**What and why**
- A six-pole brushless AC servo motor, with speed and rotor position feedback, for machine-tool feed axes.
- The buyer builds machine tools, leases many of them, and keeps an exchange pool of motors. Units are moved between sites, opened by fitters and refitted to other machines.
- 5,000 a year.

**Performance**
- 18 N m continuous at stall, with the winding no more than 60 K above 40 °C air.
- 70 N m peak; 5.2 kW at 3000 rpm.
- Smooth at creeping feeds, without marks on the work.

**The drive it works with**
- 400 V mains, 600 V DC link, 16.5 A continuous, 64 A peak; two phases carry current at a time.
- It reads three position signals 120 electrical degrees apart, a three-phase speed voltage of 40 V at 3000 rpm, and an over-temperature signal.
- Signal cable with a 12-pin M23 plug; screened power cable up to 28 mm across.

**Fit**
- Flange with the spigot and bolt circle of IEC 60072 FF165: 130 j6 x 3.5 mm, four 11 mm holes on a 165 mm circle. M10 x 25 hexagon bolts go in from the motor's side.
- Shaft end 24 k6 x 50 mm, key 8 x 7 x 40 mm, M8 centre thread. Pulleys up to 90 mm across sit against its shoulder.
- 142 mm frame size. Room behind the flange face: 420 mm long, 160 mm wide, 230 mm high.
- 25 kg at most, for one fitter.

**Loads, environment and service**
- Belt pull of 1,000 N at the middle of the shaft end, with 20,000 h of bearing life at 3000 rpm.
- Occasional push of 500 N along the shaft, either way.
- Machine shocks of 5 g.
- Coolant splash and fine dust: IP64.
- Feedback can be reached with the motor on the machine. Bearings and seals can be changed with hand tools and a workshop press.

## Design

**What the drive leaves me**

The drive settles the winding first. It gives 16.5 A continuous and 64 A peak, so both 18 N m and 70 N m ask for at least 1.09 N m/A. The ceiling is voltage: at 3000 rpm (314 rad/s) the motor's own voltage must stay well under the 600 V link.

I take 36 slots for the six poles and 72 turns a phase: three groups of two coils with 12 turns each. With two phases carrying current, an estimated 0.65 T in the gap, a 160 mm stack, a 40 mm bore radius and a winding factor of 0.95, the constant is 4 x 72 x 0.65 x 0.16 x 0.04 x 0.95 = 1.14 N m/A. So 18 N m takes 15.8 A, 70 N m takes 61 A before saturation, and the voltage at full speed is 358 V.

That gap field needs strong magnets. Ferrite at about 0.4 T remanence, against 0.95 T for samarium-cobalt, would give some 40% of the field. The stack would grow from 160 to about 380 mm, and the motor to nearly 600 mm against the 420 mm allowed. I use samarium-cobalt tiles, 3.45 mm thick, on a 71 mm steel core. At 3000 rpm a 32 g tile pulls outwards with 0.032 x 0.037 x 314² = about 120 N. Glue and a glass bandage hold it. The bandage is 79 mm across in an 80 mm bore, so 0.5 mm of gap is left.

Slots and magnets pull the rotor into rest positions every 10 degrees, which would mark the work. I divide the magnets into five rows, each turned 2 degrees from the last, so that the rows spread evenly over one slot pitch. Skewed slots would do the same, but they make the coils harder to insert.

**Getting the heat out**

The copper weighs 1.94 kg, which makes 38 m of 1.91 mm² conductor a phase, or 0.35 ohm cold. Two phases at 16 A lose 2 x 0.35 x 16² = 180 W, and about 230 W hot. A fan on the shaft is no help, because it stands still at stall, where I need it. A separate fan takes length and draws coolant mist over the motor. So the motor is closed and plain, and heat leaves by its skin and by the flange.

The stack therefore needs firm contact with the housing. It is 125 mm across and shrunk into a 124.78 mm bore. Aluminium outgrows steel by about 11.5 millionths per kelvin, so 0.09 mm of the 0.22 mm is left at 110 °C, and the grip goes only near 174 °C.

**Three aluminium pieces on four rods**

A housing cast in one piece needs draft: half a degree over 196 mm is 1.7 mm on the radius, all to be bored away. An extrusion is straight as it comes and can carry hollow corners. So the housing is 6063, sawn from its own section, between two cast shields.

The drive shield has a 12 mm flange and a heavy neck, too thick for sound pressure die casting, so it is A356, gravity die-cast. The rear shield, rear cover, terminal box and lid have thin walls and many cored holes. At 5,000 a year they pay for pressure dies, in A380. Registers, bearing seats and joint faces are turned.

Four M5 rods run in line with the flange holes. They go in from the front, through the housing's corner channels, into threads in the rear shield. Their nuts sit in the neck's open corners, and 33 mm between flange and rod end leaves room for an M10 x 25 bolt, 31.4 mm long with its head, and an open spanner. At 5 g, some 21 kg about 130 mm behind the front joint makes 130 N m, or 0.6 kN on each of the two rods in tension, 117 mm from the other pair. I tighten to about 5 kN. In a hot motor the aluminium outgrows the rods and adds some 3 kN, which makes 560 MPa in all, so they must be of grade 8.8, which isn't specified yet. A 3 mm spring pin stands at each joint of the housing, and the front one carries the torque to the flange: 3.16 kN in single shear at 70.7 mm is 223 N m, three times the peak.

**Shaft and bearings**

The belt acts 49 mm in front of the drive bearing's middle, and the bearings stand 269 mm apart. With the rotor's weight, the front one carries about 1,210 N. A single-row 6205 (14 kN) would last under 9,000 h. The double-row 3205 has the same 25 and 52 mm diameters and 21.6 kN: (21,600 / 1,210)³ x 10⁶ / (60 x 3000) gives over 31,000 h. It locates the shaft. A cap clamps its outer ring, and a pressed sleeve holds its inner ring with about 6 kN, well over the 500 N push. The rear 6205 floats against a 100 N wave washer, whose steady push along the shaft brings the front bearing's life down to about 26,000 h.

The shaft is C45. At peak torque the 20 mm left beside the keyway sees 45 MPa in shear, and the belt adds 25 MPa in bending. Doubled for the notch, they combine to about 165 MPa, under C45's fatigue limit of some 250 MPa. Core and balance discs are shrunk on. The shaft seal runs on the hardened sleeve, so a worn track doesn't cost a shaft.

The hub's face lies 1.5 mm behind the shaft shoulder, in a recess 104 mm across, so a 90 mm pulley runs clear.

**Feedback that can be set on the machine**

Both magnet rings sit on one hub, on a 1:10 taper at the rear shaft end. One turns in an 18-slot wound stator: 2 x 600 turns x 0.4 T x 0.012 m x 0.022 m x 314 = 40 V. The other passes three Hall latches 40 degrees apart, which is 120 electrical degrees with six poles. Stator and sensor board share one carrier, which keeps them in phase. The carrier turns in its seat to set the commutation, and three clamps lock it. Four screws free the rear cover, and a 1.5 mm gap at its corners takes a screwdriver's blade.

**Leads and terminal box**

Three 4 mm² leads rise from the rear coil heads, through windows in the rear shield and box floor, to M5 studs. The windows pass finished lugs and plugs. A twelve-core harness runs from the board to the M23 socket. Gland and socket face the drive end, so they add nothing to the length. Four cast feet under the box carry the earth and set the gasket's squeeze.

**Assembly**

The wound, impregnated stack drops into the hot housing. The rotor is pressed into the finished drive end, and both go into the stator. Rear shield, rods, box, feedback and covers follow. To change the drive bearing, the shaft is pressed out of sleeve and bearing, which stay in the shield until the cap is off.

**Check against the brief**

- 18 N m at 60 K: to be tested, and the main risk. About 0.2 m² of skin sheds perhaps half of the 230 W, so the machine's bracket must take the rest. The buyer must say whether it can; if not, the housing needs ribs.
- 70 N m peak: to be tested; 61 A by calculation, with 64 A available. Hot magnets cost some 3% and saturation more, so a field calculation comes first; a longer stack is the cure.
- 5.2 kW at 3000 rpm: the voltage fits; the iron losses are to be worked out and the temperature tested.
- Smooth running and the 40 V signal: to be tested. Position signals: met.
- Over-temperature signal: met, by one thermistor across the heads of two phases. It's too slow for a stall at peak current, which the cabinet's protection must cut off; its setting is open.
- Flange, shaft end, pulley and cable sizes: met. The shoulder is only 0.8 mm wide, so the chamfer in a pulley's bore must stay under 1 mm; I have yet to ask the buyer about theirs.
- Room: met, with 373 mm behind the flange, 142.5 mm over the rating plate and 205.5 mm over the lid.
- 25 kg: met; I specify 21 kg, and the pieces add up to as much as 22.5 kg.
- Bearing life: met for fatigue, about 26,000 h; how long the grease lasts in a hot motor is to be worked out and tested, and may call for a high-temperature grease. End push: met.
- 5 g: met by calculation at the rods, once grade 8.8 is specified for them; to be tested on the whole motor.
- IP64: to be tested. The joints round the motor's inside have O-rings, gaskets or sealing rings. The housing's hollow corners lie outside them, so coolant can seep in there and reach the rods. Drains and a better coat than zinc are still to be designed.
- Feedback access: met; the 46 mm carrier comes out into 62 mm of room.
- Bearings and seals by hand tools and press: met, but the shaft seal comes out only from inside, with the drive bearing. For a pool of hard-used motors that is a real cost in time, and it stays open: a hub bored to 40 mm would let the seal out forwards, if the buyer prefers that to the closed hub.

design.py (build123d, millimetres) builds the pieces and their assembly, and ends with product, the parts list, where each made piece names the folder of its shop programs. Its other words: bodies: what moves as one, the first standing still; joins: how the copies of a body hold; joints: a tree, each at 0 in the pose drawn; cables: drawn only; order: each copy with the way it comes from, and how far; show: about six seconds of the product at work; yearly: how many are made in a year; spec: the ratings, loads, sizes and flows of such a product; drives: what moves each axis. Part 1 of 3:

FILE: design.py
"""Six-pole brushless AC servo motor: 142 mm flange, 18 N m, 3000 rpm, with tachogenerator and rotor position sensor.

Pieces on the motor's axis are drawn along z, which runs from the flange face to the rear, with y up.
Sizes that end in _AT are stations on that axis. The terminal box and what it holds are drawn upright.
"""

import math

from build123d import *


# Frame
FRAME = 142
FRAME_R = 22
AXIS_HEIGHT = FRAME / 2
LENGTH = 373
STOCK = 0.6  # on the machined faces of the die castings
SHIELD_STOCK = 1.2  # on those of the drive shield, a gravity die casting for its thick flange
LEAD_IN = 0.5
DIAGONALS = (45, 135, 225, 315)
SIDES = (0, 90, 180, 270)

# Flange: IEC 60072 FF165, spigot 130 j6. It takes hexagon bolts ISO 4017 M10 x 25 or 30, laid in from the side and tightened with an open spanner
FLANGE = 141
FLANGE_FACE = 139.6  # drafted from the parting
FLANGE_R = 11
FLANGE_T = 12
FLANGE_PARTING = 8
BOLT_R = 165 / 2
BOLT_HOLE = 11
SPIGOT_D = 130
SPIGOT_H = 3.5

# Front recess
GROOVE_R = (56, 61.5)
GROOVE_DEPTH = 15
RING_R = 52.2
HUB_R = 24
HUB_BORE = 30.6
HUB_AT = 1.5  # a pulley that sits on the shaft's shoulder runs clear of the hub by this
FLOOR_AT = (7, 15.5)  # at the hub and at the ring
FLOOR_T = 4.2
RIB_ANGLES = (15, 35, 55, 75)
RIB_CREST = 2.3
RIB_AT = HUB_AT + 0.8
RIB_DRAFT = 3
RIB_BLEND = 0.8
WEB_AT = 3
LEDGE_AT = 3.5
PAD_R = 37.3
CAP_SCREW_R = 31
CAP_SCREW_SEAT = (10, 12)  # diameter, station
SEALING_RING = (5.2, 9, 1)  # DIN 7603, under each cap screw

# Neck and tie rods
NECK_FLAT = 70  # from the axis to the diagonal faces
NECK_END = 52
NUT_SEAT = (10.5, 52.2)  # diameter, station
ROD_D = 5
ROD_AT = 45
ROD_LENGTH = 303
ROD_THREAD = 10  # the rod is home where this ends, at the foot of the funnel, and stays clear of the cover's screw
ROD_SOCKET = (2.5, 2.5, 3.5)  # for a hexagon key, in its front end: across flats, depth, drilled depth
ROD_GUIDE = (6.5, 3.8, 2.2)  # extruded in each corner of the housing: bore, slit, wall
ROD_FUNNEL = 9  # mouth of the rear shield's thread

# Housing and its two joints
HOUSING_AT = 62
HOUSING_L = 184
SKIN = 3
LINER_R = 67.8  # the round tube inside the skin
VOID_FROM = 27
REGISTER_D = 134  # H7
REGISTER_PLAY = 0.06  # the shrunk-in stack swells the spigots by half of it
COVER_PLAY = 0.1
REGISTER_L = 6
CHAMBER_R = 65.5  # round the coil heads
ORING_CORD = 1.5
ORING_GROOVE = (131.6, 2.2, 2)  # root diameter, width, distance from the spigot's end
SHRINK = 0.22  # of the stack in the housing: 0.09 is left at 110 C, which holds 1500 N m, and it lets go at 174 C
NOSE = (6, 63.9, 195)  # on each lamination, it turns the leads under their window; its groove lies in the housing's thick wall: width, tip from the axis, angle
NOSE_PLAY = 0.4  # in the housing's extruded groove
DOWEL = (3, 12, 7, 3.3)  # diameter, length, depth in the housing, hole in the shields
DOWEL_TUBE = (0.6, 0.36)  # ISO 8752: wall, slot as fitted
DOWEL_PLACE = (21, -67.5)
SHOULDER_D = 123.8

# Stator
SHEET = 0.5
SHEETS = 320
STACK_L = SHEETS * SHEET
STACK_AT = 74
STACK_END = STACK_AT + STACK_L
STATOR_D = 125
STATOR_BORE = 80
SLOTS = 36
SLOT = (41, 51, 2.75, 2.2)  # its shoulders and the centre of its round bottom from the axis, that radius, opening
CLEAT = (8, 0.8, 60.9, 3.2)  # width, thickness, inner face from the axis, length of the turned ends
CLEAT_BEND = 0.5
CLEAT_NOTCH = (8.2, 60.3)  # width, floor from the axis
LINER_T = 0.25
LINER_FROM = 41.1
CUFF = 3
WEDGE_T = 0.35
WEDGE_LAP = 3  # of its legs, inside the liner's
FILM_PLAY = 0.02  # filled by the resin
COIL_SLOTS = (-35, -25, 25, 35)  # two concentric coils
COIL_HEAD = 28
COIL_HEAD_R = 41.55  # its inside
COIL_LAYER = 5.5
PHASES = {"U": (50, 44.3), "V": (90, 50.2), "W": (130, 56.1)}  # angle of the first group, radius of its heads
COIL_END = STACK_END + COIL_HEAD
SEPARATOR = (17.5, 356)  # between the phases' heads: width, arc
SEPARATORS = {"Inner separator": "UV", "Outer separator": "VW"}
THERMISTOR = (3, 12, 118)  # diameter, length, angle. It lies across the heads of V and W, one of which carries current in every step
STAR_POINT = (6, 14, 200)

# Shaft end: DIN 748, 24 k6 x 50, centre hole DIN 332 D M8, key DIN 6885 A 8 x 7 x 40
SHAFT_D = 24.01
SHAFT_OUT = 50
KEY = (8, 7, 40, 4)  # width, height, length, depth of the keyway
KEYWAY = 7.97  # 8 P9
KEY_ANGLE = 52
FRONT_CENTRE = (8, 19, 25, 13.2)  # thread, its depth, drilled depth, mouth
REAR_CENTRE = (6, 18, 23, 9.6)

# Bearings on k5 journals, in H7 seats. The cap screws leave room for 52 mm only, so the drive end has two rows:
# a belt's pull of 1000 N puts 1210 N on its 21.6 kN, for 31,000 h at 3000 rpm
BEARING = (25, 52, 15, 33.6)  # 6205, at the rear: bore, outside, width, outside of the inner ring
BALLS = (19.5, 3.9)  # radius of their track, and their own
DRIVE_BEARING = (20.6, 9)  # 3205: width, distance of its rows
JOURNAL_D = 25.01
SEAT_D = 52.01
FRONT_BEARING_AT = 14
FRONT_BEARING_END = FRONT_BEARING_AT + DRIVE_BEARING[0]
REAR_BEARING_AT = 286
ABUTMENT_D = 31
WAVE_WASHER = (43.5, 51.6, 0.6, 2.4)  # bore, outside, sheet, working height
WAVE_PRESS = 0.2
SEAL = (30, 40, 7)  # DIN 3760 AS
SEAL_AT = 3.5
SLEEVE_BORE = 24.97  # it holds the inner ring against the shaft's shoulder with 6 kN
SLEEVE_L = FRONT_BEARING_AT
SLEEVE_NOSE = (27.5, 25)  # ISO 6194 lead-in: diameter, angle
BOSS_END = FRONT_BEARING_END + 2
CAP = (74, 10, 36, 44)  # outside, thickness, bore, recess
CAP_AT = BOSS_END + 0.4
CAP_NOSE = CAP_AT - FRONT_BEARING_END

# Rotor
POLES = 6
CORE_D = 71
CORE_BORE = 32
CORE_SEAT = 32.035
CORE_HOLES = (10, 24)  # lightening holes: diameter, radius
COLLAR = (38, 6)
DISC = (77, 8)
DISC_RECESS = (34, 2)  # its rim holds the balancing putty: radius, depth
MAGNET_D = 78
MAGNET_ARC = 54
MAGNET_ROWS = 5
ROW_PITCH = STACK_L / MAGNET_ROWS
MAGNET_L = 31.8  # ground within 0.05, so that five lie between the discs with 0.75 to spare
ROW_SKEW = 2
BANDAGE_D = 79
GLUE = 0.05
TAPER = (20, 18, 312, 332)  # 1:10: diameters, stations

# Rear shield, from its own front face
REAR_AT = HOUSING_AT + HOUSING_L
REAR_L = 112
REAR_END_W = 139.6
BULKHEAD = (44, 48)
REAR_HUB = (38, 61, 31, 17)  # from, to, radius, radius of its throat
WASHER_SEAT = REAR_BEARING_AT - REAR_AT + BEARING[2] + WAVE_WASHER[3]
TACHO_SEAT = (84, 66, 3.5)  # H7 diameter, face, depth
BOX_SEAT = (80, 96)  # width, length
LEAD_HOLE = (10, 56.5, 125)  # passes the thermistor's plug: diameter, radius, angle
GROMMET = (7, 14, 1.5, 1.5)  # rides on that lead: bore, flange, wall that it takes, thickness of a flange
CORNER_BOSS = 22  # tapped through: the tie rod enters from the front, the cover's screw from the rear
CORNER_CORE = (3.8, 3.3)  # cored hole: at its mouths, in its middle

# Rear cover
COVER_AT = REAR_AT + REAR_L
COVER_T = 5
COVER_H = LENGTH - COVER_AT
COVER_WALL = 3
PRY_GAP = (87, 1.5)  # under each corner, for a screwdriver's blade: from the axis, height

# Tachogenerator and position sensor
TACHO_AT = REAR_AT + TACHO_SEAT[1]
TACHO_SHEETS = 24
TACHO_L = TACHO_SHEETS * SHEET
TACHO_STACK_AT = 318
TACHO_D = 74
TACHO_SHRINK = 0.13  # of the stack in the carrier, which lets go at 170 C
TACHO_NOSE = (4, 38.2, 0)  # on each lamination, it puts a tooth under each Hall latch: width, tip from the axis, angle
TACHO_KEYWAY = (4.05, 38.5)  # in the carrier: width, floor from the axis
TACHO_BORE = 45
TACHO_SLOTS = 18
TACHO_SKEW = 360 / TACHO_SLOTS  # of the tacho magnet's poles from end to end, which keeps the slots' ripple out of the voltage
TACHO_SLOT = (23.7, 29.5, 3.4, 1.6)
TACHO_HEAD = 6
RING = (36, 44)  # magnet rings: bore, outside
RING_FLAT = 17  # from the axis. Both rings are magnetised from their flat and sit on the hub's, so their poles are in line
POSITION_L = 4
TACHO_HUB = (313, 344.5, 42, 334, 340)  # from, to, collar, floor of the taper, seat of the screw
JACK_THREAD = 8  # a screw in it draws the hub off its taper
CARRIER = (88, 94, 3, 71)  # body, flange, its thickness, throat
CARRIER_PLAY = 0.08
CLAMP = (15, 8, 2.5, 52.5)  # head, foot, thickness of the head, radius on the shield
CLAMP_GAP = 0.2  # under its foot, so that the lip bears
THIRDS = (30, 150, 270)
CLAMP_THREAD = (4, 9, 12)
BOARD = (90, 16, 1.6)  # outside, centre hole, thickness
BOARD_AT = 347
BOARD_SCREW_R = 40.5
BOARD_THREAD = (3, 8, 10.5)
BOARD_LEAD_HOLE = (12, -10, -29)  # lets the tachogenerator's plug through
HALL_R = sum(RING) / 4
HALL_ANGLES = (150, 190, 230)  # 120 electrical degrees apart
PIN_PITCH = 2  # Molex DuraClik, side entry, surface mount
HEADER = (9.4, 6, 6.4)  # depth, width beyond the outer pins, height
HEADER_PLUG = (6.5, 3.9, 5, 3.5)  # length in the header, width beyond the outer pins, height, length outside
PLUG_BACK = HEADER[0] / 2 + HEADER_PLUG[3]
HEADERS = {"Signal": (12, (0, 31.5), 90), "Tacho": (4, (14, -28), 180), "Thermistor": (2, (-22.5, 25.5), 125)}  # ways, middle, way of the mouth

# Terminal box, from the middle of its seat
BOX_AT = 300
BOX_W = 122
BOX_D = 100
BOX_H = 53
BOX_LEAN = 5  # of the side and rear walls, from foot to rim
BOX_R = 3
BOX_WALL = 4
GASKET_T = 2
GASKET_GAP = 1.4  # what the feet and the lid's lip leave of it
BOX_FLOOR = GASKET_GAP + BOX_WALL
BOX_SCREWS = (41, 56)
BOX_FOOT = 10
WINDOWS = ((24, 22, -25), (34, 14, 4))  # power leads and signal harness: width, length, place
WINDOW_R = 4.5
WINDOW_LIP = 1  # of the gasket, inside each window
PHASE_LEAD = (4, 7, -23)  # diameter, pitch and place in the window
HARNESS = (4.5, 10, 2)  # diameter, place in the window
LID_H = 10.5
LID_LIP = 1.2
LID_SCREWS = (109, 87)
LID_SCREW_SEAT = 6.3
LID_THREAD = (4, 11, 14)
GLAND_PLACE = (-23, 29.6)
GLAND_PAD = (48, 1)  # on the front wall: width, height
REAR_PAD = (40, 1)  # an upright place for a second gland on the rear wall: width, draft
GLAND_THREAD = (40, 9)  # M40 x 1.5
GLAND = (55, 59, 38, 37.5, 28.5)  # dome and spanner size, over the corners, height, mouth, bore of the seal
GLAND_TURN = 38
GLAND_ORING = (41, 2, 1.6)  # bore, cord, depth of its groove
SOCKET_PLACE = (26.5, 27.5)
SOCKET = (23, 22, 28, 2.5)  # M23 x 1 shell, its length outside the box, flange, thickness
SOCKET_HOLE = 23.2
SOCKET_SCREWS = 22
SOCKET_GASKET = (1, 0.8)  # free and squeezed
SOCKET_PINS = [(6, 30 + 40 * k) for k in range(9)] + [(2.4, 50 + 120 * k) for k in range(3)]
PLUG_PLACE = (-15, 33)
PLUG = (16, 8, 21, 5)  # M16 x 1.5 thread, its length, head, height
EARTH = (-38, -20, 17.5)
EARTH_THREAD = (5, 9.5, 12.5)
BLOCK_PLACE = (-6, 16, 16)  # terminal board
BLOCK = (84, 22, 12)
BLOCK_SCREWS = 72
BLOCK_EAR = 8
BLOCK_THREAD = (4, 9.2, 11.4)
STUD_PITCH = 20
STUD_SEAT = 8
NUT_H = 4.7
PLATE = (80, 45, 0.5, 190)  # rating plate: length, height, thickness, station
PLATE_R = 3

TAP_DRILL = {2.5: 2.05, 3: 2.5, 4: 3.3, 5: 4.2, 6: 5, 8: 6.8}
PITCH = {2.5: 0.45, 3: 0.5, 4: 0.7, 5: 0.8, 6: 1, 8: 1.25}
CLEARANCE = {2.5: 2.9, 3: 3.2, 4: 4.5, 5: 5.5, 6: 6.6}
WASHER_T = 1
SPRING_WASHER = {3: (6.2, 0.8), 4: (7.6, 0.9), 5: (9.2, 1.2), 6: (9.9, 1.6)}  # outside, thickness: DIN 127 B; M6 is DIN 7980
DRILL_POINT = 140
BASE = (Align.CENTER, Align.CENTER, Align.MIN)
TOP = (Align.CENTER, Align.CENTER, Align.MAX)


def polar(radius, angle):
    return radius * math.cos(math.radians(angle)), radius * math.sin(math.radians(angle))


def slope(angle):
    return math.tan(math.radians(angle))


def section(*points):
    """Half section through the axis, from (radius, z) or (radius, z, fillet)."""
    with BuildSketch() as half:
        Polygon(*[p[:2] for p in points], align=None)
        for radius, z, blend in (p for p in points if len(p) == 3):
            fillet(half.vertices().sort_by_distance((radius, z, 0))[0], blend)
    return Plane.XZ * half.sketch


def rounded(width, height, radius, z=0, centre=(0, 0)):
    with BuildSketch(Plane.XY.offset(z)) as outline:
        with Locations(centre):
            RectangleRounded(width, height, radius)
    return outline.sketch


def tapped_hole(d, depth, drilled, mouth=None):
    """A blind tapped hole that enters at z = 0 and runs to -z; with a mouth it is a 60 degree centre hole."""
    core = TAP_DRILL[d] / 2
    entry = [(mouth / 2, 0), (d / 2, (d - mouth) / 2 / slope(30))] if mouth else [(d / 2, 0)]
    with BuildPart() as hole:
        revolve(section((0, 0), *entry, (d / 2, -depth), (core, -depth), (core, core / slope(DRILL_POINT / 2) - drilled), (0, -drilled)), Axis.Z)
    return hole.part


def plain_hole(d, depth):
    """A blind hole that enters at z = 0 and runs to -z, with the drill's point under its depth."""
    with BuildPart() as hole:
        revolve(section((0, 0), (d / 2, 0), (d / 2, -depth), (0, -depth - d / 2 / slope(DRILL_POINT / 2))), Axis.Z)
    return hole.part


def register(face, way):
    """Outline of the turned recess that takes a spigot; way points from the face into the piece."""
    r, depth = REGISTER_D / 2, way * (REGISTER_L + 0.5)
    return [(r + 2 * LEAD_IN * slope(30), face), (r, face + way * 2 * LEAD_IN), (r, face + depth), (CHAMBER_R - 1, face + depth)]


def spigot(face, way, play=REGISTER_PLAY):
    """Outline of a spigot, from its end back to the face that it stands on."""
    r, end = (REGISTER_D - play) / 2, face + way * REGISTER_L
    return [(r - LEAD_IN, end), (r, end - way * LEAD_IN), (r, face)]


def oring_station(face, way):
    return face + way * (REGISTER_L - ORING_GROOVE[2] - ORING_GROOVE[1] / 2)


def oring_groove(face, way):
    root, half, z = ORING_GROOVE[0] / 2, ORING_GROOVE[1] / 2, oring_station(face, way)
    return section((root, z - half), (root + 2, z - half), (root + 2, z + half), (root, z + half))


# ---------------------------------------------------------------- drive shield

def rib(start, end, crest):
    """A drafted rib along x with a round crest."""
    foot = RIB_CREST / 2 + (FLOOR_AT[1] + 1 - crest) * slope(RIB_DRAFT)
    with BuildPart() as blade:
        with BuildSketch(Plane.YZ.offset(start)) as cross:
            Polygon((-RIB_CREST / 2, crest), (RIB_CREST / 2, crest), (foot, FLOOR_AT[1] + 1), (-foot, FLOOR_AT[1] + 1), align=None)
            fillet(cross.vertices().group_by(Axis.Y)[0], 0.8)
        extrude(amount=end - start)
    return blade.part


def fan(inner, outer, half_angle, z):
    """A four-sided patch about the x axis, between two radii."""
    with BuildSketch(Plane.XY.offset(z)) as patch:
        Polygon(polar(inner, -half_angle), polar(outer, -half_angle), polar(outer, half_angle), polar(inner, half_angle), align=None)
    return patch.sketch


def front_recess():
    """The room between hub and ring, less the sixteen ribs and the four screw pads."""
    pad = PAD_R / math.cos(math.radians(RIB_ANGLES[0]))
    with BuildPart() as recess:
        revolve(Rot(0, 0, RIB_ANGLES[0]) * section((0, -SPIGOT_H), (RING_R, -SPIGOT_H), (RING_R - 1.4, FLOOR_AT[1]), (HUB_R + 0.5, FLOOR_AT[0]), (HUB_R, HUB_AT, 0.4), (0, HUB_AT)), Axis.Z)
        screw_pad = loft([fan(HUB_R - 1, pad, RIB_ANGLES[0], FLOOR_AT[0] - 0.5), fan(HUB_R - 1, pad + 0.6, RIB_ANGLES[0], FLOOR_AT[1])], mode=Mode.PRIVATE)
        with PolarLocations(0, 4):
            add(screw_pad, mode=Mode.SUBTRACT)
        with Locations(*[Rot(0, 0, side + angle) for side in SIDES for angle in RIB_ANGLES]):
            add(rib(HUB_R - 1, RING_R + 1, RIB_AT), mode=Mode.SUBTRACT)
        floors = recess.edges().filter_by(lambda edge: edge.bounding_box().min.Z > FLOOR_AT[0] - 1)
        fillet(floors.filter_by(lambda edge: not edge.is_interior), RIB_BLEND)
    return recess.part


def drive_shield_casting():
    stock, back = SHIELD_STOCK, FLOOR_AT[1] + FLOOR_T
    end, seat = HOUSING_AT + stock, SEAT_D / 2 - stock
    with BuildPart() as casting:
        # flange, neck and rear plate
        loft([rounded(FLANGE_FACE, FLANGE_FACE, FLANGE_R, -stock), rounded(FLANGE, FLANGE, FLANGE_R, FLANGE_PARTING)])
        extrude(rounded(FLANGE, FLANGE, FLANGE_R, FLANGE_PARTING), NECK_END / 2 - FLANGE_PARTING)
        loft([rounded(size, size, FRAME_R, z) for size, z in ((FLANGE, NECK_END / 2), (FLANGE, NECK_END + 0.5), (FRAME, NECK_END + 1.5), (FRAME, end))], ruled=True)
        corner = extrude(section((NECK_FLAT, FLANGE_T + 0.3, 2), (100, FLANGE_T - 0.3), (100, NECK_END + 0.2), (NECK_FLAT, NECK_END - 0.4, 2)), 50, both=True, mode=Mode.PRIVATE)
        with PolarLocations(0, 4, DIAGONALS[0]):
            add(corner, mode=Mode.SUBTRACT)
        revolve(section((0, -SPIGOT_H), (SPIGOT_D / 2 + stock - 0.1, -SPIGOT_H), (SPIGOT_D / 2 + stock, 0), (0, 0)), Axis.Z)
        # front recess, and the groove with its webs and its ledges where the neck narrows
        add(front_recess(), mode=Mode.SUBTRACT)
        revolve(section((GROOVE_R[0], -SPIGOT_H), (GROOVE_R[1], -SPIGOT_H), (GROOVE_R[1] - 0.7, GROOVE_DEPTH, 1.5), (GROOVE_R[0] + 0.7, GROOVE_DEPTH, 1.5)), Axis.Z, mode=Mode.SUBTRACT)
        ledge = extrude(fan(GROOVE_R[0] - 1, GROOVE_R[1] + 2, DIAGONALS[0] - RIB_ANGLES[1], LEDGE_AT), GROOVE_DEPTH + 1 - LEDGE_AT, dir=(0, 0, 1), mode=Mode.PRIVATE)
        with PolarLocations(0, 4, DIAGONALS[0]):
            add(ledge)
        with Locations(*[Rot(0, 0, side + angle) for side in SIDES for angle in RIB_ANGLES]):
            add(rib(GROOVE_R[0] - 1, GROOVE_R[1] + 1, WEB_AT - 0.5))
        # chamber of the coil heads, round the bearing boss
        revolve(section((0, SEAL_AT + 1), (SEAL[1] / 2 - stock - 0.4, SEAL_AT + 1, 1.5), (SEAL[1] / 2 - stock, FRONT_BEARING_AT + stock), (seat - 0.5, FRONT_BEARING_AT + stock, 1.5),
                        (seat, BOSS_END + stock), (SEAT_D / 2 + 4.4, BOSS_END + stock, 0.8), (SEAT_D / 2 + 5, 13.4, 1.5), (RING_R - 2, back), (CHAMBER_R - 1, back, 2),
                        (REGISTER_D / 2 - stock, end), (0, end)), Axis.Z, mode=Mode.SUBTRACT)
        hollow = loft([rounded(5.5, 13, 2, LEDGE_AT + FLOOR_T), rounded(7, 14.5, 2.7, back + 0.5)], mode=Mode.PRIVATE)
        with PolarLocations(sum(GROOVE_R) / 2 - 0.5, 4, DIAGONALS[0]):
            add(hollow, mode=Mode.SUBTRACT)
        with Locations((0, 0, BOSS_END + stock)), PolarLocations(CAP_SCREW_R, 4):
            Cone(6, 5.2, BOSS_END + stock - CAP_SCREW_SEAT[1], align=TOP)
    return casting.part


# Turned outlines of the drive shield, as (radius, z)
FLANGE_TURNED = [(SPIGOT_D / 2 - 0.4, -SPIGOT_H), (SPIGOT_D / 2, 0.4 - SPIGOT_H), (SPIGOT_D / 2, 0)]
FRONT_SEAT_TURNED = [(SEAT_D / 2 + LEAD_IN, BOSS_END), (SEAT_D / 2, BOSS_END - LEAD_IN), (SEAT_D / 2, FRONT_BEARING_AT), (SEAL[1] / 2 + 1, FRONT_BEARING_AT),
                     (SEAL[1] / 2, FRONT_BEARING_AT - 2.7), (SEAL[1] / 2, SEAL_AT), (HUB_BORE / 2, SEAL_AT), (HUB_BORE / 2, 0)]


def make_drive_shield():
    with BuildPart() as shield:
        add(drive_shield_casting())
        revolve(section(*FLANGE_TURNED, (FRAME, 0), (FRAME, -SPIGOT_H)), Axis.Z, mode=Mode.SUBTRACT)
        revolve(section((FRAME, HOUSING_AT + 2), (FRAME, HOUSING_AT), *register(HOUSING_AT, -1), (CHAMBER_R - 1, HOUSING_AT + 2)), Axis.Z, mode=Mode.SUBTRACT)
        revolve(section((0, BOSS_END + 2), (CAP[0] / 2, BOSS_END + 2), (CAP[0] / 2, BOSS_END), *FRONT_SEAT_TURNED, (0, 0)), Axis.Z, mode=Mode.SUBTRACT)
        with PolarLocations(BOLT_R, 4, DIAGONALS[0]):
            Cylinder(BOLT_HOLE / 2, FLANGE_T + 1, align=BASE, mode=Mode.SUBTRACT)
            Cylinder(NUT_SEAT[0] / 2, NUT_SEAT[1], align=BASE, mode=Mode.SUBTRACT)
            Cylinder(CLEARANCE[ROD_D] / 2, HOUSING_AT, align=BASE, mode=Mode.SUBTRACT)
            Cone(BOLT_HOLE / 2 + 0.4, BOLT_HOLE / 2, 0.4, align=BASE, mode=Mode.SUBTRACT)
        with PolarLocations(CAP_SCREW_R, 4):
            Cylinder(CAP_SCREW_SEAT[0] / 2, CAP_SCREW_SEAT[1], align=BASE, mode=Mode.SUBTRACT)
            Cylinder(CLEARANCE[5] / 2, BOSS_END, align=BASE, mode=Mode.SUBTRACT)
        with Locations((*DOWEL_PLACE, HOUSING_AT)):
            add(plain_hole(DOWEL[3], DOWEL[2]), mode=Mode.SUBTRACT)
    return shield.part


# ---------------------------------------------------------------- housing

def corner_void(half, ring, start, column=0, z=0, tip=1.5):
    """The room in one corner between the square skin and the round tube, less a screw column."""
    with BuildSketch(Plane.XY.offset(z)) as void:
        RectangleRounded(2 * half, 2 * half, FRAME_R - SKIN)
        with Locations((start, start)):
            Rectangle(FRAME, FRAME, align=(Align.MIN, Align.MIN), mode=Mode.INTERSECT)
        Circle(ring, mode=Mode.SUBTRACT)
        fillet([v for v in void.vertices() if min(v.X, v.Y) < start + 0.01], tip)
        if column:
            with PolarLocations(BOLT_R + 10, 1, DIAGONALS[0]):
                RectangleRounded(20 + 2 * column, 2 * column, column - 1.5, mode=Mode.SUBTRACT)
            fillet(void.vertices().sort_by(Axis((0, 0, 0), (1, 1, 0)))[-2:], 1.5)
    return void.sketch


def housing_profile():
    """The extruded section; a slit channel in each corner guides a tie rod to its thread."""
    guide, slit, wall = ROD_GUIDE
    with BuildSketch() as profile:
        RectangleRounded(FRAME, FRAME, FRAME_R)
        Circle(SHOULDER_D / 2 - 0.5, mode=Mode.SUBTRACT)
        with PolarLocations(NOSE[1] + NOSE_PLAY - 3, 1, NOSE[2]):
            RectangleRounded(6, NOSE[0] + NOSE_PLAY, 0.4, mode=Mode.SUBTRACT)
        with PolarLocations(0, 4):
            add(corner_void(FRAME / 2 - SKIN, LINER_R, VOID_FROM, guide / 2 + wall), mode=Mode.SUBTRACT)
        with PolarLocations(BOLT_R, 4, DIAGONALS[0]):
            Circle(guide / 2, mode=Mode.SUBTRACT)
            Rectangle(guide, slit, align=(Align.MAX, Align.CENTER), mode=Mode.SUBTRACT)
    return profile.sketch


STACK_SEAT = (STATOR_D - SHRINK) / 2
HOUSING_BORE = [(STACK_SEAT + LEAD_IN, HOUSING_L + REGISTER_L), (STACK_SEAT, HOUSING_L + REGISTER_L - 2), (STACK_SEAT, STACK_AT - HOUSING_AT),
                (SHOULDER_D / 2, STACK_AT - HOUSING_AT), (SHOULDER_D / 2, -REGISTER_L)]


def make_housing():
    with BuildPart() as housing:
        with BuildSketch(Plane.XY.offset(-REGISTER_L)):
            add(housing_profile())
        extrude(amount=HOUSING_L + 2 * REGISTER_L)
        for face, way in ((0, -1), (HOUSING_L, 1)):
            revolve(section(*spigot(face, way), (FRAME, face), (FRAME, face + way * REGISTER_L)), Axis.Z, mode=Mode.SUBTRACT)
            revolve(oring_groove(face, way), Axis.Z, mode=Mode.SUBTRACT)
        revolve(section((0, HOUSING_L + REGISTER_L), *HOUSING_BORE, (0, -REGISTER_L)), Axis.Z, mode=Mode.SUBTRACT)
        with Locations(Pos(*DOWEL_PLACE) * Rot(180, 0, 0), Pos(*DOWEL_PLACE, HOUSING_L)):
            add(plain_hole(DOWEL[0], DOWEL[2]), mode=Mode.SUBTRACT)
    return housing.part


def make_tie_rod():
    """Goes in through its flange hole when both shields are home."""
    flats, depth, drilled = ROD_SOCKET
    with BuildPart() as rod:
        Cylinder(ROD_D / 2, ROD_LENGTH, align=BASE)
        chamfer(rod.edges().filter_by(GeomType.CIRCLE), LEAD_IN)
        add(plain_hole(flats, drilled), rotation=(180, 0, 0), mode=Mode.SUBTRACT)
        with BuildSketch():
            RegularPolygon(flats / 2, 6, major_radius=False)
        extrude(amount=depth, mode=Mode.SUBTRACT)
    return rod.part


def make_rating_plate():
    with BuildPart() as plate:
        extrude(rounded(PLATE[0], PLATE[1], PLATE_R), PLATE[2])
    return plate.part


# ---------------------------------------------------------------- rear shield and cover

def rear_shield_casting():
    front, end, bore = -STOCK, REAR_L + STOCK, REGISTER_D / 2 - STOCK
    (hub_from, hub_to, hub_r, throat), seat, ring = REAR_HUB, SEAT_D / 2 - STOCK, TACHO_SEAT[0] / 2 - STOCK
    tacho_face, web = TACHO_SEAT[1] + STOCK, REAR_L - CORNER_BOSS
    with BuildPart() as front_void:
        loft([corner_void(FRAME / 2 - SKIN + 0.3, 68.8, 25, z=front, tip=1.9), corner_void(FRAME / 2 - SKIN - 0.6, 69.7, 25.9, z=web, tip=1.2)])
        fillet(front_void.faces().sort_by(Axis.Z)[-1].edges(), 0.8)
    with BuildPart() as rear_void:
        loft([corner_void(REAR_END_W / 2 - SKIN - 0.3, 69.3, 28.3, 5.5, web + 3.5, 1.1), corner_void(REAR_END_W / 2 - SKIN, 69, 28, 5, end)])
        fillet(rear_void.faces().sort_by(Axis.Z)[0].edges(), 0.8)
    with BuildPart() as pilot:
        revolve(section((0, web), (ROD_FUNNEL / 2, web), (CORNER_CORE[0] / 2, web + (ROD_FUNNEL - CORNER_CORE[0]) / 2), (CORNER_CORE[1] / 2, web + CORNER_BOSS / 2), (CORNER_CORE[0] / 2, end), (0, end)), Axis.Z)
    with BuildPart() as casting:
        loft([rounded(FRAME, FRAME, FRAME_R, front), rounded(REAR_END_W, REAR_END_W, FRAME_R - 1, end)])
        # seat of the terminal box
        with BuildSketch(Plane.YZ):
            Polygon((FRAME / 2 - 3, front), (FRAME / 2 + 1.1, front), (FRAME / 2 + 0.25, BOX_SEAT[1]), (FRAME / 2 - 3, BOX_SEAT[1]), align=None)
        extrude(amount=BOX_SEAT[0] / 2, both=True)
        # chamber of the coil heads, bearing hub and chamber of the tachogenerator
        revolve(section((0, front), (bore, front), (bore - 0.7, BULKHEAD[0], 1), (hub_r + 0.3, BULKHEAD[0], 1.5), (hub_r, hub_from - STOCK, 0.8),
                        (seat, hub_from - STOCK), (seat - 0.5, WASHER_SEAT - STOCK, 0.8), (throat - STOCK, WASHER_SEAT - STOCK), (throat - STOCK - 0.2, hub_to), (0, hub_to)), Axis.Z, mode=Mode.SUBTRACT)
        revolve(section((0, hub_to), (hub_r - 0.6, hub_to, 1.5), (hub_r, BULKHEAD[1], 1.5), (ring - 0.5, BULKHEAD[1], 1.5), (ring, tacho_face), (ring + 5, tacho_face), (ring + 5.5, BULKHEAD[1], 1.5),
                        (bore - 0.8, BULKHEAD[1], 1), (bore, end), (0, end)), Axis.Z, mode=Mode.SUBTRACT)
        boss = loft([rounded(14, 8.8, 4.3, BULKHEAD[1] - 1), rounded(13.2, 8, 3.9, tacho_face)], mode=Mode.PRIVATE)
        with PolarLocations(CLAMP[3] - 2.5, 3, THIRDS[0]):
            add(boss)
        with Locations((*polar(*LEAD_HOLE[1:]), BULKHEAD[0] + GROMMET[2])):
            Cone(GROMMET[1] / 2 + 0.5, GROMMET[1] / 2 + 0.9, BULKHEAD[1] - BULKHEAD[0] - GROMMET[2], align=BASE, mode=Mode.SUBTRACT)
        # corners, cored from both ends up to a web that carries the screw boss
        with PolarLocations(0, 4):
            add([front_void.part, rear_void.part], mode=Mode.SUBTRACT)
        with PolarLocations(BOLT_R, 4, DIAGONALS[0]):
            add(pilot.part, mode=Mode.SUBTRACT)
    return casting.part


# Turned outlines of the rear shield, as (radius, z)
REAR_SEAT_TURNED = [(SEAT_D / 2 + 1, REAR_HUB[0]), (SEAT_D / 2, REAR_HUB[0] + 1), (SEAT_D / 2, WASHER_SEAT), (REAR_HUB[3], WASHER_SEAT), (REAR_HUB[3], REAR_HUB[1] + 1)]
TACHO_SEAT_TURNED = [(CHAMBER_R - 6, TACHO_SEAT[1]), (TACHO_SEAT[0] / 2 + LEAD_IN, TACHO_SEAT[1]), (TACHO_SEAT[0] / 2, TACHO_SEAT[1] - LEAD_IN),
                     (TACHO_SEAT[0] / 2, TACHO_SEAT[1] - TACHO_SEAT[2]), (TACHO_SEAT[0] / 2 - 2, TACHO_SEAT[1] - TACHO_SEAT[2])]


def make_rear_shield():
    top = Plane(origin=(0, FRAME / 2, BOX_AT - REAR_AT), x_dir=(-1, 0, 0), z_dir=(0, 1, 0))
    with BuildPart() as shield:
        add(rear_shield_casting())
        for face, way in ((0, 1), (REAR_L, -1)):
            revolve(section((FRAME, face - way), (FRAME, face), *register(face, way), (CHAMBER_R - 1, face - way)), Axis.Z, mode=Mode.SUBTRACT)
        revolve(section((0, REAR_HUB[0] - 1), (REAR_HUB[2] + 1, REAR_HUB[0] - 1), (REAR_HUB[2] + 1, REAR_HUB[0]), *REAR_SEAT_TURNED, (0, REAR_HUB[1] + 1)), Axis.Z, mode=Mode.SUBTRACT)
        revolve(section((CHAMBER_R - 6, TACHO_SEAT[1] + 1), *TACHO_SEAT_TURNED, (TACHO_SEAT[0] / 2 - 2, TACHO_SEAT[1] + 1)), Axis.Z, mode=Mode.SUBTRACT)
        split(bisect_by=top, keep=Keep.BOTTOM)
        # ways for the leads, and the threads of the terminal box
        with BuildSketch(top):
            add([rounded(width, length, WINDOW_R, centre=(0, place)) for width, length, place in WINDOWS])
        extrude(amount=-12, mode=Mode.SUBTRACT)
        with Locations(top), GridLocations(*BOX_SCREWS, 2, 2):
            Cylinder(2.5, 13, align=TOP, mode=Mode.SUBTRACT)
        with Locations((*polar(*LEAD_HOLE[1:]), BULKHEAD[0] - 1)):
            Cylinder(LEAD_HOLE[0] / 2, 6, align=BASE, mode=Mode.SUBTRACT)
        with Locations(Pos(*DOWEL_PLACE) * Rot(180, 0, 0)):
            add(plain_hole(DOWEL[3], DOWEL[2]), mode=Mode.SUBTRACT)
        # threads of the tie rods, the cover and the clamps
        with Locations((0, 0, REAR_L)), PolarLocations(BOLT_R, 4, DIAGONALS[0]):
            Cylinder(ROD_D / 2, CORNER_BOSS, align=TOP, mode=Mode.SUBTRACT)
        with Locations((0, 0, TACHO_SEAT[1])), PolarLocations(CLAMP[3], 3, THIRDS[0]):
            add(tapped_hole(*CLAMP_THREAD), mode=Mode.SUBTRACT)
    return shield.part


def rear_cover_casting():
    outside, inside = REGISTER_D / 2 + STOCK, REGISTER_D / 2 - 4.5
    with BuildPart() as casting:
        loft([rounded(REAR_END_W, REAR_END_W, FRAME_R - 1, -STOCK), rounded(REAR_END_W - 0.4, REAR_END_W - 0.4, FRAME_R - 1, COVER_T)])
        fillet(casting.faces().sort_by(Axis.Z)[-1].edges(), 1)
        revolve(section((0, -REGISTER_L), (outside - 0.2, -REGISTER_L), (outside, -STOCK, 0.8), (outside + 1, -STOCK), (outside + 1, COVER_T - 1), (outside, COVER_T), (0, COVER_T)), Axis.Z)
        revolve(section((0, COVER_T), (outside, COVER_T), (inside + COVER_WALL + 0.4, COVER_T + 1.5), (inside + COVER_WALL, COVER_H, 5), (0, COVER_H)), Axis.Z)
        revolve(section((0, -REGISTER_L), (inside, -REGISTER_L), (inside - 0.7, COVER_H - COVER_WALL, 2.5), (0, COVER_H - COVER_WALL)), Axis.Z, mode=Mode.SUBTRACT)
        with Locations((0, 0, -STOCK)), PolarLocations(BOLT_R, 4, DIAGONALS[0]):
            Cone(CLEARANCE[5] / 2 + 0.25, CLEARANCE[5] / 2, COVER_T + STOCK, align=BASE, mode=Mode.SUBTRACT)
    return casting.part


COVER_RELIEF = [(PRY_GAP[0], 0), (PRY_GAP[0], PRY_GAP[1]), (FRAME, PRY_GAP[1])]


def make_rear_cover():
    with BuildPart() as cover:
        add(rear_cover_casting())
        revolve(section(*spigot(0, -1, COVER_PLAY), *COVER_RELIEF, (FRAME, -REGISTER_L)), Axis.Z, mode=Mode.SUBTRACT)
        revolve(oring_groove(0, -1), Axis.Z, mode=Mode.SUBTRACT)
    return cover.part


# ---------------------------------------------------------------- stator

def slot_room(start, centre, radius, slots):
    """A round-bottomed slot along x, whose flanks leave parallel teeth."""
    half = math.pi / slots
    touch = (centre - radius * math.sin(half), radius * math.cos(half))
    mouth = radius / math.cos(half) - (centre - start) * math.tan(half)
    with BuildSketch() as room:
        with BuildLine():
            Polyline((touch[0], -touch[1]), (start, -mouth), (start, mouth), touch)
            ThreePointArc(touch, (centre + radius, 0), (touch[0], -touch[1]))
        make_face()
    return room.sketch


def slot_punch(slot, slots, bore):
    """The slot with its opening to the bore."""
    start, centre, radius, opening = slot
    with BuildSketch() as punch:
        add(slot_room(start, centre, radius, slots))
        with Locations((bore / 2 - 1, 0)):
            Rectangle(start - bore / 2 + 2, opening, align=(Align.MIN, Align.CENTER))
    return punch.sketch


def make_stator_lamination():
    with BuildPart() as lamination:
        with BuildSketch():
            Circle(STATOR_D / 2)
            with PolarLocations(NOSE[1] - 2, 1, NOSE[2]):
                RectangleRounded(4, NOSE[0], 0.5)
            Circle(STATOR_BORE / 2, mode=Mode.SUBTRACT)
            with PolarLocations(0, SLOTS, 180 / SLOTS):
                add(slot_punch(SLOT, SLOTS, STATOR_BORE), mode=Mode.SUBTRACT)
            with PolarLocations(CLEAT_NOTCH[1] + 2, 4):
                RectangleRounded(4, CLEAT_NOTCH[0], 0.4, mode=Mode.SUBTRACT)
        extrude(amount=SHEET)
    return lamination.part


def make_cleat():
    """Lies in a notch of the stack, with its ends turned over the end sheets; its back's inner face is z = 0."""
    width, t, _, ends = CLEAT
    with BuildPart() as cleat:
        with BuildSketch(Plane.XZ) as side:
            Polygon((-t, -t), (STACK_L + t, -t), (STACK_L + t, ends), (STACK_L, ends), (STACK_L, 0), (0, 0), (0, ends), (-t, ends), align=None)
            outer, inner, _ = side.vertices().group_by(Axis.Y)
            fillet(outer, CLEAT_BEND + t)
            fillet([v for v in side.vertices() if abs(v.Y) < 0.01], CLEAT_BEND)
        extrude(amount=width / 2, both=True)
    return cleat.part


HALF_PITCH = math.pi / SLOTS
LINER_INSIDE = SLOT[2] - FILM_PLAY - LINER_T
# The wedge's round back touches the line of the slot's shoulders, and its legs lie on the liner's
WEDGE_R = (LINER_INSIDE - FILM_PLAY - (SLOT[1] - SLOT[0]) * math.sin(HALF_PITCH)) / (1 - math.sin(HALF_PITCH))
WEDGE_CENTRE = SLOT[0] + WEDGE_R
WEDGE_TO = WEDGE_CENTRE + WEDGE_LAP


def wedge_room(radius, end):
    """A U along x that is round toward the bore, with flanks parallel to the slot's."""
    touch = (WEDGE_CENTRE - radius * math.sin(HALF_PITCH), radius * math.cos(HALF_PITCH))
    mouth = touch[1] + (end - touch[0]) * math.tan(HALF_PITCH)
    with BuildSketch() as room:
        with BuildLine():
            Polyline((touch[0], -touch[1]), (end, -mouth), (end, mouth), touch)
            ThreePointArc(touch, (WEDGE_CENTRE - radius, 0), (touch[0], -touch[1]))
        make_face()
    return room.sketch


def make_slot_liner():
    with BuildPart() as liner:
        with BuildSketch():
            add(slot_room(LINER_FROM, SLOT[1], LINER_INSIDE + LINER_T, SLOTS))
            add(slot_room(LINER_FROM - 1, SLOT[1], LINER_INSIDE, SLOTS), mode=Mode.SUBTRACT)
        extrude(amount=STACK_L + 2 * CUFF)
    return liner.part


def make_slot_wedge():
    """Caps the coil inside the liner: the shortest way from wire to iron is 4.6 mm, between the two films."""
    with BuildPart() as wedge:
        with BuildSketch():
            add(wedge_room(WEDGE_R, WEDGE_TO))
            add(wedge_room(WEDGE_R - WEDGE_T, WEDGE_TO + 1), mode=Mode.SUBTRACT)
        extrude(amount=STACK_L + 2 * CUFF)
    return wedge.part


def coil_group(layer):
    """Two concentric coils of 12 turns, with heads formed into the phase's own layer. The wires are drawn as solid bundles"""
    inner, outer = layer - COIL_LAYER / 2, layer + COIL_LAYER / 2
    low, high, reach = COIL_HEAD_R, SLOT[1] + SLOT[2], COIL_SLOTS[-1] + 4
    with BuildPart() as head:
        revolve(Rot(0, 0, -reach) * section((inner, 10.3, 2), (outer, 10.3, 2), (outer, COIL_HEAD, 2.5), (inner, COIL_HEAD, 2.5)), Axis.Z, 2 * reach)
        knuckle = section((low, CUFF + 0.5), (high, CUFF + 0.5), (max(high, outer) - 0.2, 7.5), (outer - 0.2, 10), (outer - 0.2, 14), (inner + 0.2, 14), (inner + 0.2, 10), (low + 0.2, 7.5))
        for side in (-1, 1):
            revolve(Rot(0, 0, side * sum(COIL_SLOTS[2:]) / 2 - 8.5) * knuckle, Axis.Z, 17)
    with BuildSketch() as bundle:
        add(wedge_room(WEDGE_R - WEDGE_T - FILM_PLAY, WEDGE_TO + 1))
        add(slot_room(WEDGE_TO + GLUE, SLOT[1], LINER_INSIDE - FILM_PLAY, SLOTS))
    with BuildPart() as group:
        with BuildSketch(Plane.XY.offset(-CUFF - 1)):
            with Locations(*[Rot(0, 0, angle) for angle in COIL_SLOTS]):
                add(bundle.sketch)
        extrude(amount=STACK_L + 2 * CUFF + 2)
        with Locations(Rot(180, 0, 0), Pos(0, 0, STACK_L)):
            add(head.part)
    return group.part


def make_coil_group_u():
    return coil_group(PHASES["U"][1])


def make_coil_group_v():
    return coil_group(PHASES["V"][1])


def make_coil_group_w():
    return coil_group(PHASES["W"][1])


def separator_radius(name):
    return sum(PHASES[phase][1] for phase in SEPARATORS[name]) / 2


def separator(name):
    """A strip of liner film between the heads of two phases."""
    inner, outer = (separator_radius(name) + side * LINER_T / 2 for side in (-1, 1))
    with BuildPart() as strip:
        revolve(section((inner, 0), (outer, 0), (outer, SEPARATOR[0]), (inner, SEPARATOR[0])), Axis.Z, SEPARATOR[1])
    return strip.part


def make_inner_separator():
    return separator("Inner separator")


def make_outer_separator():
    return separator("Outer separator")


def bead(d, length, _):
    """A sleeved part that is laced down on the coil heads and set in their resin; it lies along y."""
    with BuildPart() as sleeve:
        with Locations((0, 0, 0.4 * d)):
            Box(d, length, 0.8 * d)
        fillet(sleeve.edges(), 0.25 * d)
    return sleeve.part


def make_thermistor():
    return bead(*THERMISTOR)


def make_star_point():
    return bead(*STAR_POINT)


# ---------------------------------------------------------------- rotor

CORE_FROM, CORE_TO = STACK_AT - DISC[1], STACK_END + DISC[1] - DISC_RECESS[1]
SHAFT_FRONT = [(SHAFT_D / 2 - 0.6, -SHAFT_OUT), (SHAFT_D / 2, 0.6 - SHAFT_OUT), (SHAFT_D / 2, 0), (JOURNAL_D / 2, 1), (JOURNAL_D / 2, FRONT_BEARING_END),
               (ABUTMENT_D / 2, FRONT_BEARING_END), (ABUTMENT_D / 2, CORE_FROM - 3), (CORE_SEAT / 2, CORE_FROM - 1), (CORE_SEAT / 2, CORE_TO), (COLLAR[0] / 2, CORE_TO)]
SHAFT_REAR = [(TAPER[1] / 2, TAPER[3]), (TAPER[0] / 2, TAPER[2]), (TAPER[0] / 2, TAPER[2] - 6), (JOURNAL_D / 2 - LEAD_IN, REAR_BEARING_AT + BEARING[2] + 2), (JOURNAL_D / 2, REAR_BEARING_AT + BEARING[2] + 0.5),
              (JOURNAL_D / 2, REAR_BEARING_AT), (ABUTMENT_D / 2, REAR_BEARING_AT), (ABUTMENT_D / 2, CORE_TO + COLLAR[1] + 3.5), (COLLAR[0] / 2, CORE_TO + COLLAR[1])]


def make_shaft():
    with BuildPart() as shaft:
        revolve(section((0, -SHAFT_OUT), *SHAFT_FRONT, *SHAFT_REAR[::-1], (0, TAPER[3])), Axis.Z)
        with BuildSketch(Plane.YZ.offset(SHAFT_D / 2 - KEY[3])):
            with Locations((0, -SHAFT_OUT / 2)):
                SlotOverall(KEY[2], KEYWAY, rotation=90)
        extrude(amount=KEY[1], mode=Mode.SUBTRACT)
        with Locations(Pos(0, 0, -SHAFT_OUT) * Rot(180, 0, 0)):
            add(tapped_hole(*FRONT_CENTRE), mode=Mode.SUBTRACT)
        with Locations((0, 0, TAPER[3])):
            add(tapped_hole(*REAR_CENTRE), mode=Mode.SUBTRACT)
    return shaft.part


def chamfered_bore(d, length):
    """Outline of a through bore with a lead-in at each end, from z = length down to 0."""
    return [(d / 2 + LEAD_IN, length), (d / 2, length - LEAD_IN), (d / 2, LEAD_IN), (d / 2 + LEAD_IN, 0)]


def make_rotor_core():
    with BuildPart() as core:
        revolve(section((CORE_D / 2, 0), (CORE_D / 2, STACK_L), *chamfered_bore(CORE_BORE, STACK_L)), Axis.Z)
        with PolarLocations(CORE_HOLES[1], POLES):
            Cylinder(CORE_HOLES[0] / 2, STACK_L, align=BASE, mode=Mode.SUBTRACT)
    return core.part


DISC_INSIDE = [(DISC_RECESS[0], DISC[1]), (DISC_RECESS[0], DISC[1] - DISC_RECESS[1]), *chamfered_bore(CORE_BORE, DISC[1] - DISC_RECESS[1])]


def make_balance_disc():
    r, t = DISC[0] / 2, DISC[1]
    with BuildPart() as disc:
        revolve(section((r, 0), (r, t - LEAD_IN), (r - LEAD_IN, t), *DISC_INSIDE), Axis.Z)
    return disc.part


def make_magnet_tile():
    inner, outer, length = CORE_D / 2 + GLUE, MAGNET_D / 2, MAGNET_L
    with BuildPart() as tile:
        revolve(Rot(0, 0, -MAGNET_ARC / 2) * section((inner, 0), (outer, 0), (outer, length), (inner, length)), Axis.Z, MAGNET_ARC)
    return tile.part


def tube(bore, outside, length):
    with BuildPart() as ring:
        Cylinder(outside / 2, length, align=BASE)
        Cylinder(bore / 2, length, align=BASE, mode=Mode.SUBTRACT)
    return ring.part


def make_bandage():
    return tube(MAGNET_D + GLUE, BANDAGE_D, STACK_L - 2 * GLUE)

SLEEVE_OUTSIDE = [(SLEEVE_NOSE[0] / 2, 0), (SEAL[0] / 2, (SEAL[0] - SLEEVE_NOSE[0]) / 2 / slope(SLEEVE_NOSE[1])), (SEAL[0] / 2, SLEEVE_L)]


def make_seal_sleeve():
    """Its front is the shoulder of the shaft end. It comes off with the bearing when the shaft is pressed out of the shield."""
    with BuildPart() as sleeve:
        revolve(section(*SLEEVE_OUTSIDE, *chamfered_bore(SLEEVE_BORE, SLEEVE_L)), Axis.Z)
    return sleeve.part


CAP_OUTSIDE = [(BEARING[1] / 2 - 0.55, -CAP_NOSE), (BEARING[1] / 2 - 0.05, LEAD_IN - CAP_NOSE), (BEARING[1] / 2 - 0.05, 0), (CAP[0] / 2 - LEAD_IN, 0), (CAP[0] / 2, LEAD_IN), (CAP[0] / 2, CAP[1])]
CAP_INSIDE = [(CAP[3] / 2, -CAP_NOSE), (CAP[3] / 2, 1), (CAP[2] / 2, 1), (CAP[2] / 2, CAP[1])]


def make_bearing_cap():
    """Its nose bears on the outer ring only."""
    with BuildPart() as cap:
        revolve(section(*CAP_OUTSIDE, *CAP_INSIDE[::-1]), Axis.Z)
        with PolarLocations(CAP_SCREW_R, 4):
            Cylinder(2.5, CAP[1], align=BASE, mode=Mode.SUBTRACT)
    return cap.part


# ---------------------------------------------------------------- tachogenerator and position sensor

def taper_radius(station):
    return (TAPER[0] + (TAPER[1] - TAPER[0]) * (station - TAPER[2]) / (TAPER[3] - TAPER[2])) / 2


HUB_L, HUB_SEAT, HUB_FLAT = TACHO_HUB[1] - TACHO_HUB[0], RING[0] / 2 - GLUE, RING_FLAT - GLUE
HUB_COLLAR = (TACHO_STACK_AT + TACHO_L - TACHO_HUB[0], HUB_L - POSITION_L)
HUB_FRONT = [(HUB_SEAT - LEAD_IN, 0), (HUB_SEAT, LEAD_IN), (HUB_SEAT, HUB_COLLAR[0]), (TACHO_HUB[2] / 2, HUB_COLLAR[0])]
HUB_REAR = [(HUB_SEAT - LEAD_IN, HUB_L), (HUB_SEAT, HUB_L - LEAD_IN), (HUB_SEAT, HUB_COLLAR[1]), (TACHO_HUB[2] / 2, HUB_COLLAR[1])]
HUB_TAPER = [(taper_radius(TACHO_HUB[0]) + LEAD_IN, 0), (taper_radius(TACHO_HUB[0] + LEAD_IN), LEAD_IN), (taper_radius(TACHO_HUB[3]), TACHO_HUB[3] - TACHO_HUB[0])]
HUB_RECESS = 12


def make_tacho_hub():
    with BuildPart() as hub:
        revolve(section(*HUB_FRONT, *HUB_REAR[::-1], (0, HUB_L), (0, HUB_TAPER[-1][1]), *HUB_TAPER[::-1]), Axis.Z)
        with Locations((0, 0, HUB_L)):
            CounterBoreHole(JACK_THREAD / 2, HUB_RECESS / 2, TACHO_HUB[1] - TACHO_HUB[4])
        for start, end in ((0, HUB_COLLAR[0]), (HUB_COLLAR[1], HUB_L)):
            with Locations((HUB_FLAT, 0, start)):
                Box(RING[0], RING[0], end - start, align=(Align.MIN, Align.CENTER, Align.MIN), mode=Mode.SUBTRACT)
    return hub.part


def magnet_ring(length):
    with BuildPart() as ring:
        revolve(section((RING[1] / 2, 0), (RING[1] / 2, length), *chamfered_bore(RING[0], length)), Axis.Z)
        with BuildSketch():
            Circle(sum(RING) / 4)
            split(bisect_by=Plane.YZ.offset(RING_FLAT))
        extrude(amount=length)
    return ring.part


def make_tacho_magnet():
    return magnet_ring(TACHO_L)


def make_position_magnet():
    return magnet_ring(POSITION_L)


def make_tacho_lamination():
    with BuildPart() as lamination:
        with BuildSketch():
            Circle(TACHO_D / 2)
            with PolarLocations(TACHO_NOSE[1] - 2, 1, TACHO_NOSE[2]):
                RectangleRounded(4, TACHO_NOSE[0], 0.5)
            Circle(TACHO_BORE / 2, mode=Mode.SUBTRACT)
            with PolarLocations(0, TACHO_SLOTS):
                add(slot_punch(TACHO_SLOT, TACHO_SLOTS, TACHO_BORE), mode=Mode.SUBTRACT)
        extrude(amount=SHEET)
    return lamination.part


def make_tacho_winding():
    """Three phases in star, 200 wires a slot. Wires, lacing and the slots' epoxy lining are drawn as one solid"""
    start, centre, radius, _ = TACHO_SLOT
    with BuildPart() as winding:
        with BuildSketch(Plane.XY.offset(-2)):
            with PolarLocations(0, TACHO_SLOTS):
                add(slot_room(start + GLUE, centre, radius - GLUE, TACHO_SLOTS))
        extrude(amount=TACHO_L + 4)
        for z in (-TACHO_HEAD, TACHO_L + 0.5):
            inner, outer, top = start - 0.5, centre + radius + 1, z + TACHO_HEAD - 0.5
            revolve(section((inner, z, 1), (outer, z, 1), (outer, top, 1), (inner, top, 1)), Axis.Z)
    return winding.part


CARRIER_L, CARRIER_PILOT = BOARD_AT - TACHO_AT, (TACHO_SEAT[0] - CARRIER_PLAY) / 2
CARRIER_FRONT = [(CARRIER_PILOT - LEAD_IN, -3), (CARRIER_PILOT, LEAD_IN - 3), (CARRIER_PILOT, 0), (CARRIER[1] / 2, 0)]
CARRIER_REAR = [(CARRIER[0] / 2 - LEAD_IN, CARRIER_L), (CARRIER[0] / 2, CARRIER_L - LEAD_IN), (CARRIER[0] / 2, CARRIER[2]), (CARRIER[1] / 2, CARRIER[2])]
CARRIER_SEAT = (TACHO_D - TACHO_SHRINK) / 2
CARRIER_BORE = [(CARRIER_SEAT + LEAD_IN, CARRIER_L), (CARRIER_SEAT, CARRIER_L - 2 * LEAD_IN), (CARRIER_SEAT, TACHO_STACK_AT - TACHO_AT), (CARRIER[3] / 2, TACHO_STACK_AT - TACHO_AT), (CARRIER[3] / 2, -3)]


def make_tacho_carrier():
    """Turns in its seat to set the commutation; three clamps lock its flange. Keyway and threads keep stack and board in phase."""
    with BuildPart() as carrier:
        revolve(section(*CARRIER_FRONT, *CARRIER_REAR[::-1], *CARRIER_BORE), Axis.Z)
        with Locations(Rot(0, 0, TACHO_NOSE[2])):
            Box(TACHO_KEYWAY[1], TACHO_KEYWAY[0], 2 * CARRIER_L, align=(Align.MIN, Align.CENTER, Align.CENTER), mode=Mode.SUBTRACT)
        with Locations((0, 0, CARRIER_L)), PolarLocations(BOARD_SCREW_R, 3, THIRDS[0]):
            add(tapped_hole(*BOARD_THREAD), mode=Mode.SUBTRACT)
    return carrier.part


CLAMP_OUTSIDE = [(CLAMP[1] / 2 - 0.3, CLAMP_GAP), (CLAMP[1] / 2, CLAMP_GAP + 0.3), (CLAMP[1] / 2, CARRIER[2]), (CLAMP[0] / 2, CARRIER[2]), (CLAMP[0] / 2, CARRIER[2] + CLAMP[2])]


def make_tacho_clamp():
    with BuildPart() as clamp:
        revolve(section((CLEARANCE[4] / 2, CLAMP_GAP), *CLAMP_OUTSIDE, (CLEARANCE[4] / 2, CARRIER[2] + CLAMP[2])), Axis.Z)
    return clamp.part


def header_place(name):
    _, middle, way = HEADERS[name]
    return Pos(*middle, BOARD[2]) * Rot(0, 0, way)


def make_sensor_board():
    with BuildPart() as board:
        with BuildSketch():
            Circle(BOARD[0] / 2)
            Circle(BOARD[1] / 2, mode=Mode.SUBTRACT)
            with PolarLocations(BOARD_SCREW_R, 3, THIRDS[0]):
                Circle(CLEARANCE[3] / 2, mode=Mode.SUBTRACT)
            with Locations(BOARD_LEAD_HOLE[1:]):
                Circle(BOARD_LEAD_HOLE[0] / 2, mode=Mode.SUBTRACT)
        extrude(amount=BOARD[2])
    return board.part


def make_header(ways):
    """Its mouth faces +x, with a channel for the plug's latch, which keys it."""
    (depth, beyond, height), span = HEADER, (ways - 1) * PIN_PITCH
    with BuildPart() as header:
        Box(depth, span + beyond, height, align=BASE)
        add(make_plug(ways), mode=Mode.SUBTRACT)
    return header.part


def make_plug(ways):
    """The latch is drawn as a plain rib"""
    (inside, beyond, height, outside), span = HEADER_PLUG, (ways - 1) * PIN_PITCH
    with BuildPart() as plug:
        with Locations((PLUG_BACK, 0, (HEADER[2] - height) / 2)):
            Box(inside + outside, span + beyond, height, align=(Align.MAX, Align.CENTER, Align.MIN))
            Box(inside + outside, 3, (HEADER[2] + height) / 2, align=(Align.MAX, Align.CENTER, Align.MIN))
    return plug.part


# ---------------------------------------------------------------- terminal box

def box_outline(z, inset=0, front=None):
    """The box's plan at a height, drawn in by inset. The front wall is upright."""
    lean = BOX_LEAN * (BOX_H - z) / (BOX_H - GASKET_GAP)
    y0, y1 = (inset if front is None else front) - BOX_D / 2, BOX_D / 2 - lean - inset
    return rounded(BOX_W - 2 * (lean + inset), y1 - y0, max(BOX_R - inset, 1.5), z, (0, (y0 + y1) / 2))


FRONT_WALL = Plane.XZ.offset(BOX_D / 2)
GLAND_WALL = FRONT_WALL.offset(GLAND_PAD[1])
WALL_LEAN = math.degrees(math.atan(BOX_LEAN / (BOX_H - GASKET_GAP)))
SIDE_WALL = Plane(origin=((BOX_H - PLUG_PLACE[1]) * slope(WALL_LEAN) - BOX_W / 2, *PLUG_PLACE), x_dir=(0, 1, 0), z_dir=(-1, 0, -slope(WALL_LEAN)))
POSTS = [(BLOCK_PLACE[0] + side * BLOCK_SCREWS / 2, BLOCK_PLACE[1]) for side in (-1, 1)]
SOCKET_CUTTER = 12
CORED = ((GLAND_WALL, GLAND_PLACE, 37.2, 7.2), (FRONT_WALL, SOCKET_PLACE, 22, 3.4))  # wall, place, diameter, depth


def rear_pad(low, inset=0):
    """The wedge that stands out of the leaning rear wall, drawn in by inset."""
    width, draft = REAR_PAD
    with BuildPart() as pad:
        loft([rounded(width - 2 * (inset + back), 16, 1.5, z, (0, BOX_D / 2 - 8.3 - inset - back)) for z in (low, BOX_H + STOCK) for back in [(BOX_H - z) * slope(draft)]])
    return pad.part
